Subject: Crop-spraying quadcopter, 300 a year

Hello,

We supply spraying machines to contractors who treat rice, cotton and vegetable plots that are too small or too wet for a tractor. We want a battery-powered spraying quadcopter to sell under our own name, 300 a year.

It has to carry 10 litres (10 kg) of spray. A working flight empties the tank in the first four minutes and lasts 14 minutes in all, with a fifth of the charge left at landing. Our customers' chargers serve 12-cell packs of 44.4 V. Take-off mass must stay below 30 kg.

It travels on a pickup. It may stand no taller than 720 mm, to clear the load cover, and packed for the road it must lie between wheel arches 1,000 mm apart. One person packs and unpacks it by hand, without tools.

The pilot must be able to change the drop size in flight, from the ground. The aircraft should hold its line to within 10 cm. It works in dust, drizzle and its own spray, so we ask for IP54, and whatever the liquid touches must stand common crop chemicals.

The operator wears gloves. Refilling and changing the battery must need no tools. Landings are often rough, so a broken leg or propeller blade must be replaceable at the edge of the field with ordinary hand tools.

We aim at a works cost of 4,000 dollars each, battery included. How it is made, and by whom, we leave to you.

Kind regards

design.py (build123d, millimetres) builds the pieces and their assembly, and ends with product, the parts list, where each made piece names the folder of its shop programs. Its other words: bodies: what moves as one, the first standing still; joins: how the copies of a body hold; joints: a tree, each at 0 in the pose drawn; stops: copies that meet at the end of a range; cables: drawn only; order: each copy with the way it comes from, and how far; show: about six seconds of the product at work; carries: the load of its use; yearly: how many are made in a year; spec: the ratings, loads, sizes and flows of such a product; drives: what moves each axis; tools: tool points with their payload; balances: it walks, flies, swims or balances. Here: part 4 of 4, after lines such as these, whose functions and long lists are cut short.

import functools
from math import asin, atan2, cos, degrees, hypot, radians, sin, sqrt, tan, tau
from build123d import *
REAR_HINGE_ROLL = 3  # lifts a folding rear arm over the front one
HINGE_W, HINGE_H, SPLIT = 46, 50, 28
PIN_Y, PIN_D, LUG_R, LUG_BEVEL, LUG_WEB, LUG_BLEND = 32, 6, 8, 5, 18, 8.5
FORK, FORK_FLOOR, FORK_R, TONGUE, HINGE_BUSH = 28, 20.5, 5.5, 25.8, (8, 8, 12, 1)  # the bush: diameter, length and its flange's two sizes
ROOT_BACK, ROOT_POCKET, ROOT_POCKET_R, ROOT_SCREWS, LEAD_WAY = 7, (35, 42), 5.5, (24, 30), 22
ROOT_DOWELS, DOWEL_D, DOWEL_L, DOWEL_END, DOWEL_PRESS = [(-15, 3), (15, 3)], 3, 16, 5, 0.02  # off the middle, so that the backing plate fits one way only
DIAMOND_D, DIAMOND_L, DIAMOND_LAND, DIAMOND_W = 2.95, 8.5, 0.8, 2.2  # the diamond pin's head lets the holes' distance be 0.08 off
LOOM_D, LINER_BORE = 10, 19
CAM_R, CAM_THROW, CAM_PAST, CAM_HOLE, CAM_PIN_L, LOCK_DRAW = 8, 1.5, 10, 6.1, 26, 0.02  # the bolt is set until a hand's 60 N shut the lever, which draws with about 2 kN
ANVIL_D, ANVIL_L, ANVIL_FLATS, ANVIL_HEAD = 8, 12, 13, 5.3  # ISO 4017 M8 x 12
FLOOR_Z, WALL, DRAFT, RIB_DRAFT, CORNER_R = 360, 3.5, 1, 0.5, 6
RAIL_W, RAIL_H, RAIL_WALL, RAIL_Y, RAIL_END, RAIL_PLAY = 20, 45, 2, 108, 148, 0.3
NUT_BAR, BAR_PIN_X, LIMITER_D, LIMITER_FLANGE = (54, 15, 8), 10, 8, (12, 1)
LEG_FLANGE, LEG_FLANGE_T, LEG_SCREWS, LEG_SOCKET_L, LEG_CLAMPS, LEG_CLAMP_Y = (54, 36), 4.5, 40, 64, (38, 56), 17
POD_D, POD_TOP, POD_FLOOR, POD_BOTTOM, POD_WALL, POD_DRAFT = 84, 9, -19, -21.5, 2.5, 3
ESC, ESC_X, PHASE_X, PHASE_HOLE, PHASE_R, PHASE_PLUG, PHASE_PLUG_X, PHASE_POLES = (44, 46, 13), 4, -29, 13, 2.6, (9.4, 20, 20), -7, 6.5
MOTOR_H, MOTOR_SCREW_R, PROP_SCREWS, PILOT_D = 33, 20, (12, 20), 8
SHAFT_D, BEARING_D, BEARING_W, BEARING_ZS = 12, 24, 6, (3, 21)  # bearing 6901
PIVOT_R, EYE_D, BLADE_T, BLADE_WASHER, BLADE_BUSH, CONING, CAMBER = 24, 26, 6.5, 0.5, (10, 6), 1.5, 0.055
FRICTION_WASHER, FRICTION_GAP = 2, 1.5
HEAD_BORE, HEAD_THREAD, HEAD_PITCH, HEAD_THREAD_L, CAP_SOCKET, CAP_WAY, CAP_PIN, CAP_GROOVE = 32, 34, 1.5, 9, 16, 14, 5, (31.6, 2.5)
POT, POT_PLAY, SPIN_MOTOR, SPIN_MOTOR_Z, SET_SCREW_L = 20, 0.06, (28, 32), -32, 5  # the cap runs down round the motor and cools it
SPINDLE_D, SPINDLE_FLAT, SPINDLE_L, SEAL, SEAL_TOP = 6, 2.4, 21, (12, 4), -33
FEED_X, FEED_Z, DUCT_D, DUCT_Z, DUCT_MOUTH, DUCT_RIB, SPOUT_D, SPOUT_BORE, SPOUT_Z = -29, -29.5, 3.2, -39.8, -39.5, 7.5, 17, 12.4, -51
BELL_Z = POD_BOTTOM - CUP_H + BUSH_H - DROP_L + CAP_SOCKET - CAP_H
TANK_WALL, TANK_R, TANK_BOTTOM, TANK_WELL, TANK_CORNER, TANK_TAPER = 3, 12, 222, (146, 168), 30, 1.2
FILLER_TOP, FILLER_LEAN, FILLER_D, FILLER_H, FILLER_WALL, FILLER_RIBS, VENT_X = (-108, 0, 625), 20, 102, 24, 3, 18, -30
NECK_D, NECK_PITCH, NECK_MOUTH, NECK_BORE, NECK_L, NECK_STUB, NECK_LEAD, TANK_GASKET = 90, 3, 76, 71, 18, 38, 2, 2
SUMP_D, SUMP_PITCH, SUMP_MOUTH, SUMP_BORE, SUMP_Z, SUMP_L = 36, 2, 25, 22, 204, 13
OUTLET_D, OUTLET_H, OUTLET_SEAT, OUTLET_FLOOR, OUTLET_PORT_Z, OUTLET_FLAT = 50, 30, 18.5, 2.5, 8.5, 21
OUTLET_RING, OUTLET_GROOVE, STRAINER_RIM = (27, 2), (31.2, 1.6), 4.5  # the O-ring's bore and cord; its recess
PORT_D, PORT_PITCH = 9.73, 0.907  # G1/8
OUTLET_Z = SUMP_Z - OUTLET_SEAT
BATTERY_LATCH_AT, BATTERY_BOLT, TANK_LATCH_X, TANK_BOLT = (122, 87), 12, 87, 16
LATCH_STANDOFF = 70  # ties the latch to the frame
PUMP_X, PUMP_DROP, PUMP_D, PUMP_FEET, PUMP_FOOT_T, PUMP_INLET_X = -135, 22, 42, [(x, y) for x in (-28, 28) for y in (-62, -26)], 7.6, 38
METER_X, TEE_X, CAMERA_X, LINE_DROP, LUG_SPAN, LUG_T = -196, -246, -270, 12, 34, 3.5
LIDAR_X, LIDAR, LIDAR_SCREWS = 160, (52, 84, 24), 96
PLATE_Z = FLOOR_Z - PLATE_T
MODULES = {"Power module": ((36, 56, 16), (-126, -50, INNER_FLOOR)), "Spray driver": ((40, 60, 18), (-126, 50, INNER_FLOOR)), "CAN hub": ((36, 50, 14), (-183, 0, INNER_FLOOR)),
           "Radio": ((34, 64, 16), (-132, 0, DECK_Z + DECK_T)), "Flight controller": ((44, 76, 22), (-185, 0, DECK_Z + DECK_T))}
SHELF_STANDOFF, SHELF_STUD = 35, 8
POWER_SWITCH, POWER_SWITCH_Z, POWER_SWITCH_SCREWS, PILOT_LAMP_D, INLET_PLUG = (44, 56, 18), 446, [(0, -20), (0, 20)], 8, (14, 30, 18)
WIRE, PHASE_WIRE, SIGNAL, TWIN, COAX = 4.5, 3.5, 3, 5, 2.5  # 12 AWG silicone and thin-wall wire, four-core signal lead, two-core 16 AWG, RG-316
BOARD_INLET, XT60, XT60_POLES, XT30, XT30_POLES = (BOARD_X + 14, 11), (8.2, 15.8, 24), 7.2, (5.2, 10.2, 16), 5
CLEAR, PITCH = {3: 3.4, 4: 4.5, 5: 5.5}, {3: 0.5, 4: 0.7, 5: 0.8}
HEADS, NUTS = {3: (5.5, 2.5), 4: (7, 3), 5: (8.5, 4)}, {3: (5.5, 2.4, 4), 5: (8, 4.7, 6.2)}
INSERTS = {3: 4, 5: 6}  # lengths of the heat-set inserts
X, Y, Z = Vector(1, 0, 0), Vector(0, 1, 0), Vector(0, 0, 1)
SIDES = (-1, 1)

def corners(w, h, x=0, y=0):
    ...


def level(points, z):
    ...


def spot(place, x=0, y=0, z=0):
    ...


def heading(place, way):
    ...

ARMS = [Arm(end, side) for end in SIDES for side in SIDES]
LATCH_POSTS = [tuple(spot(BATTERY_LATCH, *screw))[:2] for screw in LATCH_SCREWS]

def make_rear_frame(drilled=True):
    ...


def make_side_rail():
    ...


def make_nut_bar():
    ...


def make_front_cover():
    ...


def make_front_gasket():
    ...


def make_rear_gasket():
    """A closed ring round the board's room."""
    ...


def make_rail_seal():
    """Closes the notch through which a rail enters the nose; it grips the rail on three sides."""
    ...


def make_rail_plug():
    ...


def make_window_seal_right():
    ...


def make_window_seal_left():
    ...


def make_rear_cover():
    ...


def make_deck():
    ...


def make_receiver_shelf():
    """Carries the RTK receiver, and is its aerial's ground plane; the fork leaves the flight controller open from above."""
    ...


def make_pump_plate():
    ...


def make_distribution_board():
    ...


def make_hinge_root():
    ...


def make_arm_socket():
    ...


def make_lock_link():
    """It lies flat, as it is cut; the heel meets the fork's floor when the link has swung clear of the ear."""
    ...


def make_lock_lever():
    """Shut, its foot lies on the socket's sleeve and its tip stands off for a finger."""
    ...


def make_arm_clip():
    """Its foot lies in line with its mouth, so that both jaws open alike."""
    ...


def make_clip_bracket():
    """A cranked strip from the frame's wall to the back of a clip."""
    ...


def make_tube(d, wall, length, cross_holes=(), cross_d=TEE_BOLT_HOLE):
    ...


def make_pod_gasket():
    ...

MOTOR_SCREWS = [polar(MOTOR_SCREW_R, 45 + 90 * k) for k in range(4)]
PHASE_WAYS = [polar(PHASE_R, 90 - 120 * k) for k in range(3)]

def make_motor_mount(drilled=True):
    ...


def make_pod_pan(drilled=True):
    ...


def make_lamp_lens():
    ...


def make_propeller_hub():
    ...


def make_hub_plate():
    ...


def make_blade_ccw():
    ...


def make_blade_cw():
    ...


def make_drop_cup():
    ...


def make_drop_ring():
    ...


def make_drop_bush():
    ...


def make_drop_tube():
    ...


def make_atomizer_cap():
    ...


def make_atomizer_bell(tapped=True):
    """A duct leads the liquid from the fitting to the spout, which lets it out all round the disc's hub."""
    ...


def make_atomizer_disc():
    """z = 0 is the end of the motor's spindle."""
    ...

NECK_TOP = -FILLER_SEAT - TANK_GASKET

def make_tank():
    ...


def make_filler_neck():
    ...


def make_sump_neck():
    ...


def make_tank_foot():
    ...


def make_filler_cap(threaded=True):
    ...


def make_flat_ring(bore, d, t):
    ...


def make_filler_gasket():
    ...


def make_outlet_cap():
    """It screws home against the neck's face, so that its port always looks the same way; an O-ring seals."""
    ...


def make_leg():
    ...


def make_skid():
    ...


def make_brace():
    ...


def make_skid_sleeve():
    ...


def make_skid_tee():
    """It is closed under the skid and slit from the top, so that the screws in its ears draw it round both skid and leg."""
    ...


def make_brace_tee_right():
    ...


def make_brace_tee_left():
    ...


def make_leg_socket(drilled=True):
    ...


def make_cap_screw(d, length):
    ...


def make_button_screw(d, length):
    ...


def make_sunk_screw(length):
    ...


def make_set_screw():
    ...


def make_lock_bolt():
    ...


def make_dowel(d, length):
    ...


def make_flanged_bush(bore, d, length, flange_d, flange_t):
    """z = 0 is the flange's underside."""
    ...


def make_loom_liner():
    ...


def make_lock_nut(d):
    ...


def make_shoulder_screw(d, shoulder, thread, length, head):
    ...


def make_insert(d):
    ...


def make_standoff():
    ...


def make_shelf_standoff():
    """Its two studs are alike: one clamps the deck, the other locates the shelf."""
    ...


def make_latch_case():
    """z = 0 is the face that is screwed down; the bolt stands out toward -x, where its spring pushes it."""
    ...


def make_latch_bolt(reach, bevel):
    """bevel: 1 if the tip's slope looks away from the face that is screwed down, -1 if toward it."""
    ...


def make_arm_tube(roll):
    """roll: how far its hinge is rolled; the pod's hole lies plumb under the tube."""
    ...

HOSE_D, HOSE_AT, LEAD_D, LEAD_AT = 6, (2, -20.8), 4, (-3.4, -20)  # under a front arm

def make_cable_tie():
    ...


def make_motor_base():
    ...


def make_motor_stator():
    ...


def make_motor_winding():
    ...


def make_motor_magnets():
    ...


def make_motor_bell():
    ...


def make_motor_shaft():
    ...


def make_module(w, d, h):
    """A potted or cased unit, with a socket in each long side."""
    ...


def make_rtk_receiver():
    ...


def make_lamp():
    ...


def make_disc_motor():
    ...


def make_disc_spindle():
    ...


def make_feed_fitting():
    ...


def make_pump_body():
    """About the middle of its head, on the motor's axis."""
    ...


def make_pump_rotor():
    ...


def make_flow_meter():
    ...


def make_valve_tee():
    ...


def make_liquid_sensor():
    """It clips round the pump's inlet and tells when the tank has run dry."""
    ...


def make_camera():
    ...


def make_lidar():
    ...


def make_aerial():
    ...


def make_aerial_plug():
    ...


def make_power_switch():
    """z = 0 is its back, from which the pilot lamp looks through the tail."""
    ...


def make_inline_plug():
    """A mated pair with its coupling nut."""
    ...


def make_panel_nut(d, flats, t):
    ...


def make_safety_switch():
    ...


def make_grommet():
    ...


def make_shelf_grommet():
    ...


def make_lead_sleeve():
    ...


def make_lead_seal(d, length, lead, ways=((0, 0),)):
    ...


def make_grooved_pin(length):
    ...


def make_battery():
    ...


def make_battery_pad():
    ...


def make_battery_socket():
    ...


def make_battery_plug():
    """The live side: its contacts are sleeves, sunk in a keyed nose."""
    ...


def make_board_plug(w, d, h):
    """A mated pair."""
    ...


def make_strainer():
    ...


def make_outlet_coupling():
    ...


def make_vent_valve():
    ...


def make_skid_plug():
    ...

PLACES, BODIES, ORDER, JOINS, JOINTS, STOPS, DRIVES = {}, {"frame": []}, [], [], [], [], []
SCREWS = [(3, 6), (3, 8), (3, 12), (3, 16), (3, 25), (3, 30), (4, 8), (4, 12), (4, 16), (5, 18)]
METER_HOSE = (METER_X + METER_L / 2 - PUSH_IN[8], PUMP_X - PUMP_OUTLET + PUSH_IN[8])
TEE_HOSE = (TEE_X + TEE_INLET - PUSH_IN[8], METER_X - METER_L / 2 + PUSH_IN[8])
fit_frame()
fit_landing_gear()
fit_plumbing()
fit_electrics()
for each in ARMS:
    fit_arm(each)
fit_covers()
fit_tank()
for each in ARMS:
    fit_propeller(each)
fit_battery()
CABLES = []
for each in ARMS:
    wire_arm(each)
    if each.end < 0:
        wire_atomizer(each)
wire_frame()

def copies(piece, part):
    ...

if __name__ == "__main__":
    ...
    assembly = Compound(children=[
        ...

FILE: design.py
        *copies("Hinge root", make_hinge_root()),  # Hinge root
        *copies("Screw M5x18", make_cap_screw(5, 18)),  # Screw M5x18
        *copies("Root grommet", make_lead_seal(LEAD_WAY + 0.6, ROOT_BACK - 1, LOOM_D)),  # Root grommet
        *copies("Clip bracket", make_clip_bracket()),  # Clip bracket
        *copies("Arm clip", make_arm_clip()),  # Arm clip
        *copies("Screw M3x12", make_cap_screw(3, 12)),  # Screw M3x12
        *copies("Screw M3x16", make_cap_screw(3, 16)),  # Screw M3x16
        *copies("Lock nut M3", make_lock_nut(3)),  # Lock nut M3
        *copies("Side rail", make_side_rail()),  # Side rail
        *copies("Nut bar", make_nut_bar()),  # Nut bar
        *copies("Bar pin", make_grooved_pin(RAIL_W)),  # Bar pin
        *copies("Rail plug", make_rail_plug()),  # Rail plug
        *copies("Sunk screw M4x12", make_sunk_screw(12)),  # Sunk screw M4x12
        *copies("Rear frame", make_rear_frame()),  # Rear frame
        *copies("Skid", make_skid()),  # Skid
        *copies("Leg socket", make_leg_socket()),  # Leg socket
        *copies("Compression limiter", make_flanged_bush(5.3, LIMITER_D - 0.05, LIMITER_FLANGE[1] + LEG_FLANGE_T + WALL, *LIMITER_FLANGE)),  # Compression limiter
        *copies("Leg", make_leg()),  # Leg
        *copies("Brace", make_brace()),  # Brace
        *copies("Brace tee right", make_brace_tee_right()),  # Brace tee right
        *copies("Brace tee left", make_brace_tee_left()),  # Brace tee left
        *copies("Skid sleeve", make_skid_sleeve()),  # Skid sleeve
        *copies("Skid plug", make_skid_plug()),  # Skid plug
        *copies("Skid tee", make_skid_tee()),  # Skid tee
        *copies("Pump plate", make_pump_plate()),  # Pump plate
        *copies("Pump body", make_pump_body()),  # Pump body
        *copies("Pump rotor", make_pump_rotor()),  # Pump rotor
        *copies("Screw M4x12", make_cap_screw(4, 12)),  # Screw M4x12
        *copies("Meter hose", make_tube(8, 1, METER_HOSE[1] - METER_HOSE[0])),  # Meter hose
        *copies("Flow meter", make_flow_meter()),  # Flow meter
        *copies("Screw M3x8", make_cap_screw(3, 8)),  # Screw M3x8
        *copies("Tee hose", make_tube(8, 1, TEE_HOSE[1] - TEE_HOSE[0])),  # Tee hose
        *copies("Valve tee", make_valve_tee()),  # Valve tee
        *copies("Liquid sensor", make_liquid_sensor()),  # Liquid sensor
        *copies("Camera", make_camera()),  # Camera
        *copies("Screw M4x8", make_cap_screw(4, 8)),  # Screw M4x8
        *copies("Grommet", make_grommet()),  # Grommet
        *copies("Lidar", make_lidar()),  # Lidar
        *copies("Aerial", make_aerial()),  # Aerial
        *copies("Aerial nut", make_panel_nut(6.35, 8, 2)),  # Aerial nut
        *copies("Aerial plug", make_aerial_plug()),  # Aerial plug
        *copies("Window seal left", make_window_seal_left()),  # Window seal left
        *copies("Window seal right", make_window_seal_right()),  # Window seal right
        *copies("Battery pad", make_battery_pad()),  # Battery pad
        *copies("Safety switch", make_safety_switch()),  # Safety switch
        *copies("Switch nut", make_panel_nut(12, 14, 2.5)),  # Switch nut
        *copies("Distribution board", make_distribution_board()),  # Distribution board
        *copies("Arm outlet", make_board_plug(*XT60)),  # Arm outlet
        *copies("Auxiliary outlet", make_board_plug(*XT30)),  # Auxiliary outlet
        *copies("Screw M3x6", make_cap_screw(3, 6)),  # Screw M3x6
        *copies("Power switch", make_power_switch()),  # Power switch
        *copies("Inlet plug", make_board_plug(*INLET_PLUG)),  # Inlet plug
        *copies("Sealing screw", make_cap_screw(3, 8)),  # Sealing screw
        *copies("Power module", make_module(*MODULES["Power module"][0])),  # Power module
        *copies("Spray driver", make_module(*MODULES["Spray driver"][0])),  # Spray driver
        *copies("CAN hub", make_module(*MODULES["CAN hub"][0])),  # CAN hub
        *copies("Deck", make_deck()),  # Deck
        *copies("Shelf standoff", make_shelf_standoff()),  # Shelf standoff
        *copies("Radio", make_module(*MODULES["Radio"][0])),  # Radio
        *copies("Flight controller", make_module(*MODULES["Flight controller"][0])),  # Flight controller
        *copies("Receiver shelf", make_receiver_shelf()),  # Receiver shelf
        *copies("Shelf grommet", make_shelf_grommet()),  # Shelf grommet
        *copies("RTK receiver", make_rtk_receiver()),  # RTK receiver
        *copies("Arm socket", make_arm_socket()),  # Arm socket
        *copies("Hinge bush", make_flanged_bush(PIN_D + 0.02, *HINGE_BUSH)),  # Hinge bush
        *copies("Lock bolt", make_lock_bolt()),  # Lock bolt
        *copies("Loom liner", make_loom_liner()),  # Loom liner
        *copies("Arm tube", make_arm_tube(0)),  # Arm tube
        *copies("Rear left arm tube", make_arm_tube(-REAR_HINGE_ROLL)),  # Rear left arm tube
        *copies("Rear right arm tube", make_arm_tube(REAR_HINGE_ROLL)),  # Rear right arm tube
        *copies("Button screw M5x8", make_button_screw(5, 8)),  # Button screw M5x8
        *copies("Lock nut M5", make_lock_nut(5)),  # Lock nut M5
        *copies("Pod pan", make_pod_pan()),  # Pod pan
        *copies("Green lens", make_lamp_lens()),  # Green lens
        *copies("Lamp", make_lamp()),  # Lamp
        *copies("Speed controller", make_module(*ESC)),  # Speed controller
        *copies("Phase plug", make_board_plug(*PHASE_PLUG)),  # Phase plug
        *copies("Pod gasket", make_pod_gasket()),  # Pod gasket
        *copies("Motor mount", make_motor_mount()),  # Motor mount
        *copies("Phase grommet", make_lead_seal(PHASE_HOLE + 0.5, 4, PHASE_WIRE, PHASE_WAYS)),  # Phase grommet
        *copies("Motor base", make_motor_base()),  # Motor base
        *copies("Motor stator", make_motor_stator()),  # Motor stator
        *copies("Motor winding", make_motor_winding()),  # Motor winding
        *copies("Motor bearing outer ring", make_flat_ring(16.4, BEARING_D, BEARING_W)),  # Motor bearing outer ring
        *copies("Motor bell", make_motor_bell()),  # Motor bell
        *copies("Motor magnets", make_motor_magnets()),  # Motor magnets
        *copies("Motor shaft", make_motor_shaft()),  # Motor shaft
        *copies("Motor bearing inner ring", make_flat_ring(SHAFT_D, 15.8, BEARING_W)),  # Motor bearing inner ring
        *copies("Screw M4x16", make_cap_screw(4, 16)),  # Screw M4x16
        *copies("Screw M3x25", make_cap_screw(3, 25)),  # Screw M3x25
        *copies("Atomizer bell", make_atomizer_bell()),  # Atomizer bell
        *copies("Insert M5", make_insert(5)),  # Insert M5
        *copies("Spindle seal", make_flat_ring(SPINDLE_D - 0.3, SEAL[0] + 0.4, SEAL[1])),  # Spindle seal
        *copies("Disc motor", make_disc_motor()),  # Disc motor
        *copies("Disc spindle", make_disc_spindle()),  # Disc spindle
        *copies("Set screw M4x5", make_set_screw()),  # Set screw M4x5
        *copies("Atomizer disc", make_atomizer_disc()),  # Atomizer disc
        *copies("Button screw M3x8", make_button_screw(3, 8)),  # Button screw M3x8
        *copies("Feed fitting", make_feed_fitting()),  # Feed fitting
        *copies("Cap O-ring", Torus(33 / 2, 1.5 / 2)),  # Cap O-ring
        *copies("Atomizer cap", make_atomizer_cap()),  # Atomizer cap
        *copies("Cap grommet", make_lead_seal(CAP_WAY + 1.5, 4, LEAD_D)),  # Cap grommet
        *copies("Drop tube", make_drop_tube()),  # Drop tube
        *copies("Cap pin", make_grooved_pin(24)),  # Cap pin
        *copies("Drop ring", make_drop_ring()),  # Drop ring
        *copies("Drop bush", make_drop_bush()),  # Drop bush
        *copies("Hanger pin", make_grooved_pin(28)),  # Hanger pin
        *copies("Drop cup", make_drop_cup()),  # Drop cup
        *copies("Lead sleeve", make_lead_sleeve()),  # Lead sleeve
        *copies("Atomizer plug", make_inline_plug()),  # Atomizer plug
        *copies("Screw M3x30", make_cap_screw(3, 30)),  # Screw M3x30
        *copies("Cable tie", make_cable_tie()),  # Cable tie
        *copies("Hinge screw", make_shoulder_screw(PIN_D, HINGE_H, 5, 9.5, 4.5)),  # Hinge screw
        *copies("Lock link", make_lock_link()),  # Lock link
        *copies("Lock lever", make_lock_lever()),  # Lock lever
        *copies("Lock pin", make_dowel(PIN_D, CAM_PIN_L)),  # Lock pin
        *copies("Violet lens", make_lamp_lens()),  # Violet lens
        *copies("Rail seal", make_rail_seal()),  # Rail seal
        *copies("Latch standoff", make_standoff()),  # Latch standoff
        *copies("Front gasket", make_front_gasket()),  # Front gasket
        *copies("Rear gasket", make_rear_gasket()),  # Rear gasket
        *copies("Front cover", make_front_cover()),  # Front cover
        *copies("Rear cover", make_rear_cover()),  # Rear cover
        *copies("Battery socket", make_battery_socket()),  # Battery socket
        *copies("Tank latch case", make_latch_case()),  # Tank latch case
        *copies("Tank latch", make_latch_bolt(TANK_BOLT, -1)),  # Tank latch
        *copies("Tank", make_tank()),  # Tank
        *copies("Tank foot", make_tank_foot()),  # Tank foot
        *copies("Filler neck", make_filler_neck()),  # Filler neck
        *copies("Sump neck", make_sump_neck()),  # Sump neck
        *copies("Outlet cap", make_outlet_cap()),  # Outlet cap
        *copies("Strainer", make_strainer()),  # Strainer
        *copies("Outlet O-ring", Torus(sum(OUTLET_RING) / 2, OUTLET_RING[1] / 2)),  # Outlet O-ring
        *copies("Outlet coupling", make_outlet_coupling()),  # Outlet coupling
        *copies("Filler cap", make_filler_cap()),  # Filler cap
        *copies("Filler gasket", make_filler_gasket()),  # Filler gasket
        *copies("Vent valve", make_vent_valve()),  # Vent valve
        *copies("Propeller hub", make_propeller_hub()),  # Propeller hub
        *copies("Blade washer", make_flat_ring(6.4, 22, BLADE_WASHER)),  # Blade washer
        *copies("Blade CW", make_blade_cw()),  # Blade CW
        *copies("Blade bush", make_flat_ring(PIN_D + 0.02, BLADE_BUSH[0] + 0.06, BLADE_BUSH[1])),  # Blade bush
        *copies("Blade friction washer", make_flat_ring(6.4, 14, FRICTION_WASHER)),  # Blade friction washer
        *copies("Hub plate", make_hub_plate()),  # Hub plate
        *copies("Blade screw", make_shoulder_screw(PIN_D, 14, 5, 6, 4)),  # Blade screw
        *copies("Blade CCW", make_blade_ccw()),  # Blade CCW
        *copies("Battery", make_battery()),  # Battery
        *copies("Battery latch case", make_latch_case()),  # Battery latch case
        *copies("Battery latch", make_latch_bolt(BATTERY_BOLT, 1)),  # Battery latch
        *copies("Battery plug", make_battery_plug()),  # Battery plug
    ])


def made(folder, material, finish, **more):
    return {"folder": folder, "material": material, "finish": finish, **more}


def bought(name, material, finish, grams, *threads):
    return {"bought": name, "material": material, "finish": finish, "grams": grams, **({"threads": list(threads)} if threads else {})}


def thread(d, at, way, length, male=False, pitch=None):
    return {"male": male, "d": d, "pitch": pitch or PITCH[d], "from": list(Vector(at)), "to": list(Vector(at) + way * length)}


ALU, NYLON, BLACK, MILKY, ANODISED, STEEL = "aluminium 6061-T6", "PA6-GF30", "#17171a plastic", "#ece4d6 plastic", "black anodised", "stainless steel"
MOTOR = "brushless outrunner motor 7618, 120 KV, for 12 to 14 cells, 70 A, on two bearings 6901"
DISC_MOTOR = "brushless inrunner motor 28 x 32, 48 V 140 W, 14000 rpm"
PUMP = "diaphragm pump with brushless motor, driver and rubber feet, 48 V 60 W, 3.6 L/min"
TUBE = "roll-wrapped carbon-fibre tube 35 x 32 x 457"
LATCHES = {"Battery latch": f"spring-loaded slam latch 28 x 36, bolt {BATTERY_BOLT} out, 8 N spring, holds 800 N",
           "Tank latch": f"spring-loaded slam latch 28 x 36, reversed bolt {TANK_BOLT} out, 8 N spring, holds 800 N"}
# The spray's way between its hoses: tank to coupling, pump to tee, and fitting to spout; pressure and bore
PASSAGES = [((0, 0, TANK_BOTTOM + 20), (-OUTLET_FLAT - 24, 0, OUTLET_Z + OUTLET_PORT_Z), 0.05, 4),
            *[((PUMP_X + PUMP_INLET_X, 0, PLATE_Z - LINE_DROP - 14), (TEE_X, side * 27, PLATE_Z - LINE_DROP), 1, 3) for side in SIDES],
            *[(spot(arm.pod, FEED_X, 0, BELL_Z + FEED_Z + 12), spot(arm.pod, (SPOUT_BORE + SPINDLE_D) / 4, 0, BELL_Z + DUCT_Z), 1, 2) for arm in ARMS if arm.end < 0]]

product = {
    "name": "Ten-litre spraying quadcopter",
    "yearly": 300,
    "pieces": {
        "Front frame": made("front_frame", NYLON, BLACK),
        "Rear frame": made("rear_frame", NYLON, BLACK),
        "Side rail": made("side_rail", ALU, ANODISED),
        "Nut bar": made("nut_bar", ALU, "aluminium"),
        "Front cover": made("front_cover", "ASA", "white plastic"),
        "Rear cover": made("rear_cover", "ASA", "#b9bcc2 plastic"),
        "Rail seal": made("rail_seal", "rubber EPDM", "black rubber"),
        "Rail plug": made("rail_plug", "rubber EPDM", "black rubber"),
        "Window seal left": made("window_seal_left", "rubber EPDM", "black rubber"),
        "Window seal right": made("window_seal_right", "rubber EPDM", "black rubber"),
        "Deck": made("deck", "phenolic laminate", BLACK),
        "Receiver shelf": made("receiver_shelf", ALU, ANODISED),
        "Pump plate": made("pump_plate", ALU, ANODISED),
        "Distribution board": made("distribution_board", "FR4", "green plastic"),  # its conformal coat is left out
        "Hinge root": made("hinge_root", ALU, ANODISED),
        "Arm socket": made("arm_socket", ALU, ANODISED),
        "Backing plate": made("backing_plate", ALU, "aluminium"),
        "Lock link": made("lock_link", ALU, ANODISED),
        "Lock lever": made("lock_lever", "aluminium 7075-T6", ANODISED),
        "Clip bracket": made("clip_bracket", "aluminium 5052-H32", ANODISED),
        "Arm clip": made("arm_clip", "TPU", "black rubber"),  # 64 Shore D
        "Motor mount": made("motor_mount", "aluminium A380", "black paint"),
        "Pod pan": made("pod_pan", "aluminium A380", "black paint"),
        "Pod gasket": made("pod_gasket", "rubber EPDM", "black rubber"),
        "Green lens": made("lamp_lens", "PC", "#19d25a plastic"),
        "Violet lens": made("lamp_lens", "PC", "#b01ee6 plastic"),
        "Propeller hub": made("propeller_hub", ALU, ANODISED),
        "Hub plate": made("hub_plate", ALU, ANODISED),
        "Blade CCW": made("blade_ccw", NYLON, BLACK),
        "Blade CW": made("blade_cw", NYLON, BLACK),
        "Drop cup": made("drop_cup", ALU, "aluminium"),
        "Drop ring": made("drop_ring", "acetal (POM)", BLACK),
        "Drop bush": made("drop_bush", "silicone", "black rubber"),
        "Drop tube": made("drop_tube", ALU, ANODISED),
        "Atomizer cap": made("atomizer_cap", ALU, "aluminium", threads=[thread(HEAD_THREAD, (0, 0, -POT - HEAD_THREAD_L), Z, HEAD_THREAD_L - CAP_GROOVE[1], True, HEAD_PITCH)]),
        "Atomizer bell": made("atomizer_bell", "acetal (POM)", "#cfc9c2 plastic", threads=[thread(HEAD_THREAD, (0, 0, -POT - CAP_GROOVE[1]), -Z, HEAD_THREAD_L - CAP_GROOVE[1] + 1, False, HEAD_PITCH)]),
        "Atomizer disc": made("atomizer_disc", "acetal (POM)", "#b5aea8 plastic"),
        "Tank": made("tank", "HDPE", MILKY),
        "Filler neck": made("filler_neck", "HDPE", MILKY, threads=[thread(NECK_D, (0, 0, 0), -Z, NECK_L, True, NECK_PITCH)]),
        "Sump neck": made("sump_neck", "HDPE", MILKY, threads=[thread(SUMP_D, (0, 0, 0), -Z, SUMP_L, True, SUMP_PITCH)]),
        "Tank foot": made("tank_foot", "HDPE", "#55504f plastic"),
        "Filler cap": made("filler_cap", "PP", BLACK, threads=[thread(NECK_D, (0, 0, -FILLER_H), Z, FILLER_H + NECK_TOP + 1, False, NECK_PITCH)]),
        "Filler gasket": made("filler_gasket", "foam", "black rubber"),  # closed-cell EPDM
        "Outlet cap": made("outlet_cap", "acetal (POM)", BLACK, threads=[thread(SUMP_D, (0, 0, OUTLET_H), -Z, OUTLET_H - OUTLET_SEAT, False, SUMP_PITCH)]),
        "Leg": made("leg", ALU, ANODISED),
        "Skid": made("skid", ALU, ANODISED),
        "Brace": made("brace", ALU, ANODISED),
        "Skid sleeve": made("skid_sleeve", "foam", "black rubber"),
        "Skid tee": made("skid_tee", NYLON, BLACK),
        "Brace tee right": made("brace_tee_right", NYLON, BLACK),
        "Brace tee left": made("brace_tee_left", NYLON, BLACK),
        "Leg socket": made("leg_socket", NYLON, BLACK),
        **{arm.tube: bought(TUBE, "carbon fibre", "#202024 plastic", 112) for arm in ARMS},  # bought cut and drilled

        "Motor base": bought(MOTOR, "aluminium 7075", ANODISED, 62, *[thread(4, p, Z, 7) for p in level(MOTOR_SCREWS, 0)]),
        "Motor stator": bought(MOTOR, "silicon steel", "steel", 205),
        "Motor winding": bought(MOTOR, "copper", "copper", 115),
        "Motor magnets": bought(MOTOR, "neodymium", "nickel", 62),
        "Motor bell": bought(MOTOR, "aluminium and steel", ANODISED, 112, *[thread(3, p, -Z, 5.5) for p in level(corners(*PROP_SCREWS), MOTOR_H)]),
        "Motor shaft": bought(MOTOR, "steel", "steel", 32),
        "Motor bearing outer ring": bought(MOTOR, "bearing steel", "steel", 8),
        "Motor bearing inner ring": bought(MOTOR, "bearing steel", "steel", 3),
        "Speed controller": bought("potted field-oriented speed controller 100 V 80 A", "epoxy", BLACK, 85),
        "Phase plug": bought("MR60 keyed three-pole motor socket with its plug, 60 A, 100 A peak", "PA6", "#f0b400 plastic", 8),
        "Lamp": bought("LED star module 12 V 1 W", "aluminium", "white plastic", 2),
        "Disc motor": bought(DISC_MOTOR, "steel", "steel", 70),
        "Disc spindle": bought(DISC_MOTOR, STEEL, STEEL, 27, thread(3, (0, 0, -SPINDLE_L), Z, 8)),
        "Spindle seal": bought("rotary shaft seal 6 x 12 x 4, FKM", "rubber FKM", "black rubber", 1),
        "Cap O-ring": {"bought": "ORING 31.5x1.5", "material": "rubber FKM"},
        "Outlet O-ring": {"bought": "ORING 27x2", "material": "rubber FKM"},
        "Bar pin": bought("grooved pin ISO 8740 3 x 20, stainless", STEEL, STEEL, 1.1),
        "Cap pin": bought("grooved pin ISO 8740 3 x 24, stainless", STEEL, STEEL, 1.3),
        "Hanger pin": bought("grooved pin ISO 8740 3 x 28, stainless", STEEL, STEEL, 1.5),
        "Sealing screw": bought("self-sealing socket screw M3 x 8, O-ring under its head, stainless", STEEL, STEEL, 0.8, thread(3, (0, 0, 0), -Z, 8, True)),
        "Cap grommet": bought("rubber grommet plug 15.5 x 4 for a 4 mm lead", "rubber EPDM", "black rubber", 0.8),
        "Phase grommet": bought("rubber grommet plug 13.5 x 4 for three 3.5 mm leads", "rubber EPDM", "black rubber", 0.6),
        "Root grommet": bought("split rubber grommet plug 22 x 6 for a 10 mm lead", "rubber EPDM", "black rubber", 2.4),
        "Loom liner": bought("nylon snap bushing for a 25 mm hole, bore 19, 6 mm panel", "pa66", BLACK, 2.5),
        "Atomizer plug": bought("keyed three-pole inline plug and socket M8, IP67, 4 A", "PA6", BLACK, 6),
        "Feed fitting": bought("push-in fitting M5, 6 mm tube, straight, 10 bar", STEEL, STEEL, 10, thread(5, (0, 0, 0), -Z, 4, True)),
        "Pump body": bought(PUMP, "PP-GF30", BLACK, 250),
        "Pump rotor": bought(PUMP, "steel", "steel", 90),
        "Flow meter": bought("Hall turbine flow meter 0.3 to 6 L/min, 5 V, 8 mm push-in ports", "acetal", "#77736f plastic", 35),
        "Liquid sensor": bought("clip-on capacitive liquid sensor for 17 mm pipe, IP67, 5 V", "ABS", BLACK, 6),
        "Valve tee": bought("push-in tee 8 to 2 x 6 mm with anti-drip check valves", "acetal", BLACK, 22),
        "Meter hose": bought("polyurethane hose 8 x 6, 39 long", "TPU", "clear", 1),
        "Tee hose": bought("polyurethane hose 8 x 6, 36 long", "TPU", "clear", 1),
        "Strainer": bought("thimble strainer 25 x 30, 50 mesh", "stainless steel 316", STEEL, 5),
        "Outlet coupling": bought("self-closing quick coupling G1/8, 12 mm hose", "acetal", "#cfc9c2 plastic", 12, thread(PORT_D, (0, 0, 0), -Z, 6, True, PORT_PITCH)),
        "Vent valve": bought("snap-in umbrella vent valve 8 mm", "silicone", "black rubber", 1),
        "Battery": bought("lithium polymer battery pack 12S 44.4 V 16 Ah in a hard case, with protection, fuse, thermistor and CAN cell monitor", "cased pouch cells", "#9a9da3 plastic", 4700),
        "Battery pad": bought("self-adhesive EPDM foam strip 15 x 8 x 84", "foam", "black rubber", 1.5),
        "Latch standoff": bought("hexagon standoff M3 x 70, male-female, stainless", STEEL, STEEL, 14, thread(3, (0, 0, 0), -Z, 6, True), thread(3, (0, 0, LATCH_STANDOFF), -Z, 9)),
        **{piece + " case": bought(name, "zinc", "black paint", 20) for piece, name in LATCHES.items()},
        **{piece: bought(name, STEEL, "blackened steel", 20) for piece, name in LATCHES.items()},
        "Battery socket": bought("keyed anti-spark panel socket, two shrouded pins and four data pins, 120 A, 300 A peak", "PA6", BLACK, 28),
        "Battery plug": bought("keyed anti-spark plug, two sleeves and four data sleeves, 120 A, 300 A peak", "PA6", BLACK, 26),
        "Power switch": bought("potted solid-state power switch 100 V 150 A, 400 A peak, with enable input, precharge, CAN current sensor and sealed pilot lamp", "aluminium", "aluminium", 85,
                               *[thread(3, p, -Z, 6) for p in level(POWER_SWITCH_SCREWS, 0)]),
        "Inlet plug": bought("keyed two-pole socket with its plug, 120 A, 300 A peak", "PA6", "#f0b400 plastic", 24),
        "Arm outlet": bought("XT60 board socket with its plug, 60 A, 100 A peak", "PA6", "#f0b400 plastic", 7),
        "Auxiliary outlet": bought("XT30 board socket with its plug, 15 A", "PA6", "#f0b400 plastic", 2),
        "Power module": bought("power module 100 V to 5.3 V 6 A, with voltage sensing", "aluminium", ANODISED, 45),
        "Spray driver": bought("spray driver for pump, flow meter, liquid sensor and two brushless atomizers, 100 V 10 A", "aluminium", ANODISED, 70),
        "CAN hub": bought("CAN hub, eight ports, 5 V", "ABS", BLACK, 25),
        "Radio": bought("control, telemetry and video radio 2.4 GHz, 5 V 4 W", "aluminium", ANODISED, 70),
        "Flight controller": bought("flight controller with three damped inertial units, 5 V 3 W", "aluminium", "#4a4d52 paint", 90),
        "RTK receiver": bought("RTK satellite receiver with aerial and compass, 5 V 1 W", "ABS", BLACK, 52),
        "Shelf standoff": bought(f"hexagon standoff M3 x {SHELF_STANDOFF}, male-male, studs {SHELF_STUD}, stainless", STEEL, STEEL, 8,
                                 thread(3, (0, 0, 0), -Z, SHELF_STUD, True), thread(3, (0, 0, SHELF_STANDOFF), Z, SHELF_STUD, True)),  # non-magnetic, beside the compass
        "Shelf grommet": bought("snap-in open grommet 12, bore 8, 3 mm panel", "rubber EPDM", "black rubber", 0.7),
        "Camera": bought("sealed pilot's camera 5 V 1 W", "ABS", BLACK, 22),
        "Lidar": bought("terrain lidar 40 m, IP65, 5 V 1 W", "ABS", "#6e7074 plastic", 85, *[thread(3, (0, side * LIDAR_SCREWS / 2, 0), -Z, 5) for side in SIDES]),
        "Aerial": bought("2.4 GHz whip aerial on an SMA bulkhead", "ABS", BLACK, 9, thread(6.35, (0, 0, 0), Z, 11, True, 0.706)),
        "Aerial nut": bought("SMA panel nut 1/4-36", "brass", "brass", 0.5, thread(6.35, (0, 0, 0), Z, 2, False, 0.706)),
        "Aerial plug": bought("right-angle SMA plug for RG-316", "brass", "brass", 3, thread(6.35, (0, 0, 0), Z, 4.5, False, 0.706)),
        "Safety switch": bought("sealed mushroom stop switch 12 mm, latching, 2 A", "PA6", BLACK, 12, thread(12, (0, 0, 0), -Z, 9, True, 0.75)),
        "Switch nut": bought("panel nut M12 x 0.75", "brass", "nickel", 1.5, thread(12, (0, 0, 0), Z, 2.5, False, 0.75)),
        "Grommet": bought("snap-in membrane grommet 20, 3.5 mm panel", "rubber EPDM", "black rubber", 2),
        "Front gasket": bought("self-adhesive EPDM foam strip 3 x 3 x 850", "foam", "black rubber", 1.2),
        "Rear gasket": bought("self-adhesive EPDM foam strip 3 x 3 x 500", "foam", "black rubber", 0.7),
        "Cable tie": bought("black nylon ratchet strap 4.8 x 200, 220 N", "pa66", BLACK, 1.4),
        "Skid plug": bought("domed ribbed end plug for round tube 18 x 1.5", "LDPE", BLACK, 4),
        "Lock pin": {"bought": f"ISO2338 {PIN_D}x{CAM_PIN_L}", "material": STEEL, "finish": STEEL},
        "Lock bolt": {"bought": f"ISO4017 M{ANVIL_D}x{ANVIL_L}", "material": STEEL, "finish": STEEL},  # with a nylon locking patch
        "Root dowel": {"bought": f"ISO2338 {DOWEL_D}x{DOWEL_L}", "material": STEEL, "finish": STEEL},
        "Root diamond pin": bought(f"diamond locating pin {DOWEL_D} x {DOWEL_L}, shank m6, head {DIAMOND_D} x {DIAMOND_L}, stainless", STEEL, STEEL, 0.7),
        "Compression limiter": bought("headed compression limiter M5, 8 x 8, head 12 x 1, stainless", STEEL, STEEL, 2.5),
        "Hinge screw": bought("shoulder screw 6 x 50, M5, ISO 7379, stainless", STEEL, STEEL, 15, thread(5, (0, 0, 0), -Z, 9.5, True)),
        "Blade screw": bought("precision shoulder screw 6 x 14, M5 x 6, stainless", STEEL, STEEL, 6, thread(5, (0, 0, 0), -Z, 6, True)),
        "Hinge bush": bought("flanged plain bush 6 x 8 x 8, flange 12, plastic", "filled pa6 with solid lubricant", "dark grey plastic", 0.35),
        "Blade bush": bought("solid bronze bush ISO 4379 6 x 10 x 6", "phosphor bronze", "brass", 2.7),
        "Blade washer": bought("ptfe washer 6.4 x 22 x 0.5", "PTFE", "white plastic", 0.4),
        "Blade friction washer": bought("rubber washer 6.4 x 14 x 2", "rubber EPDM", "black rubber", 0.3),
        "Lead sleeve": bought("snap-in rubber grommet sleeve 5 x 13 for a 4 mm lead", "rubber EPDM", "black rubber", 0.2),
        **{f"Insert M{d}": {"bought": f"INSERT M{d}x{length}"} for d, length in INSERTS.items()},
        "Button screw M3x8": {"bought": "ISO7380 M3x8", "material": STEEL, "finish": STEEL},
        "Button screw M5x8": {"bought": "ISO7380 M5x8", "material": STEEL, "finish": STEEL},
        "Sunk screw M4x12": {"bought": "ISO10642 M4x12", "material": STEEL, "finish": STEEL},
        "Set screw M4x5": {"bought": "ISO4026 M4x5", "material": STEEL, "finish": STEEL},
        **{f"Lock nut M{d}": {"bought": f"ISO10511 M{d}", "material": STEEL, "finish": STEEL} for d in NUTS},
        **{f"Screw M{d}x{length}": {"bought": f"ISO4762 M{d}x{length}", "material": STEEL, "finish": STEEL} for d, length in SCREWS},
    },
    "bodies": BODIES,
    "joins": JOINS,
    "joints": JOINTS,
    "stops": STOPS,
    "drives": DRIVES,
    "balances": True,  # it flies
    "tools": [{"on": "Tank-1", "at": [-10, 0, 420], "payload_kg": 10}],
    # Rails: 44.4 V (50.4 V charged) from the battery, 86 A hovering full and spraying, 280 A peak, through plug, socket, inlet plug and power switch to the distribution board,
    #   whose clamp holds surges under 87 V, where all that hangs on it bears 100 V; 5.3 V 6 A from the power module, for flight controller, hub, radio, receiver, lidar and camera.
    # Rotor motors: a speed controller in each pod (80 A), on a 12 AWG pair from its XT60 outlet and a CAN lead from the hub; 12 AWG phases by the phase plug; it feeds the pod's lamp.
    # Pump (1.4 A), flow meter and liquid sensor: spray driver, through the floor's grommets. Disc motors (3.2 A): spray driver, by the three-core leads and plugs under the front arms.
    #   A disc takes 0.07 N m at the pump's full flow.
    # Safety switch: wired straight into the power switch's enable input; opened, it takes the supply from every drive. No axis has a brake or an encoder.
    # Cell voltages and temperature: by the plug's data pins to the power switch, which adds the current and reports by its CAN lead to the hub.
    "cables": CABLES,
    "order": ORDER,
    "show": [{"move": {arm.name + " rotor": -arm.hand * 180 for arm in ARMS}, "seconds": 1.5},
             {"light": True, "seconds": 0.3},
             {"move": {**{arm.name + " rotor": -arm.hand * 1080 for arm in ARMS}, "pump": 720, "front left disc": -900, "front right disc": -900}, "seconds": 4, "steady": True}],
    "carries": [{"on": ["Tank-1"], "newtons": 98}],
    # Full and spraying it draws 3800 W, empty 1800 W. A working flight sprays for 4 minutes and flies on for 10, on 515 of the pack's 710 Wh; a tank kept full cuts that to 10 minutes.
    "spec": {"grams": 17000, "volts": 44.4, "watts": 3800, "ip": 54, "run_hours": 0.23,
             "loads": [{"on": f"Motor mount-{k}", "newtons": 147, "way": list(heading(arm.pod, Z)), "at": list(spot(arm.pod, z=POD_TOP))} for k, arm in enumerate(ARMS, 1)],  # full thrust
             "flows": [{"of": "water", "bar": bar, "in": list(inlet), "out": list(outlet), "bore": bore} for inlet, outlet, bar, bore in PASSAGES]},
}
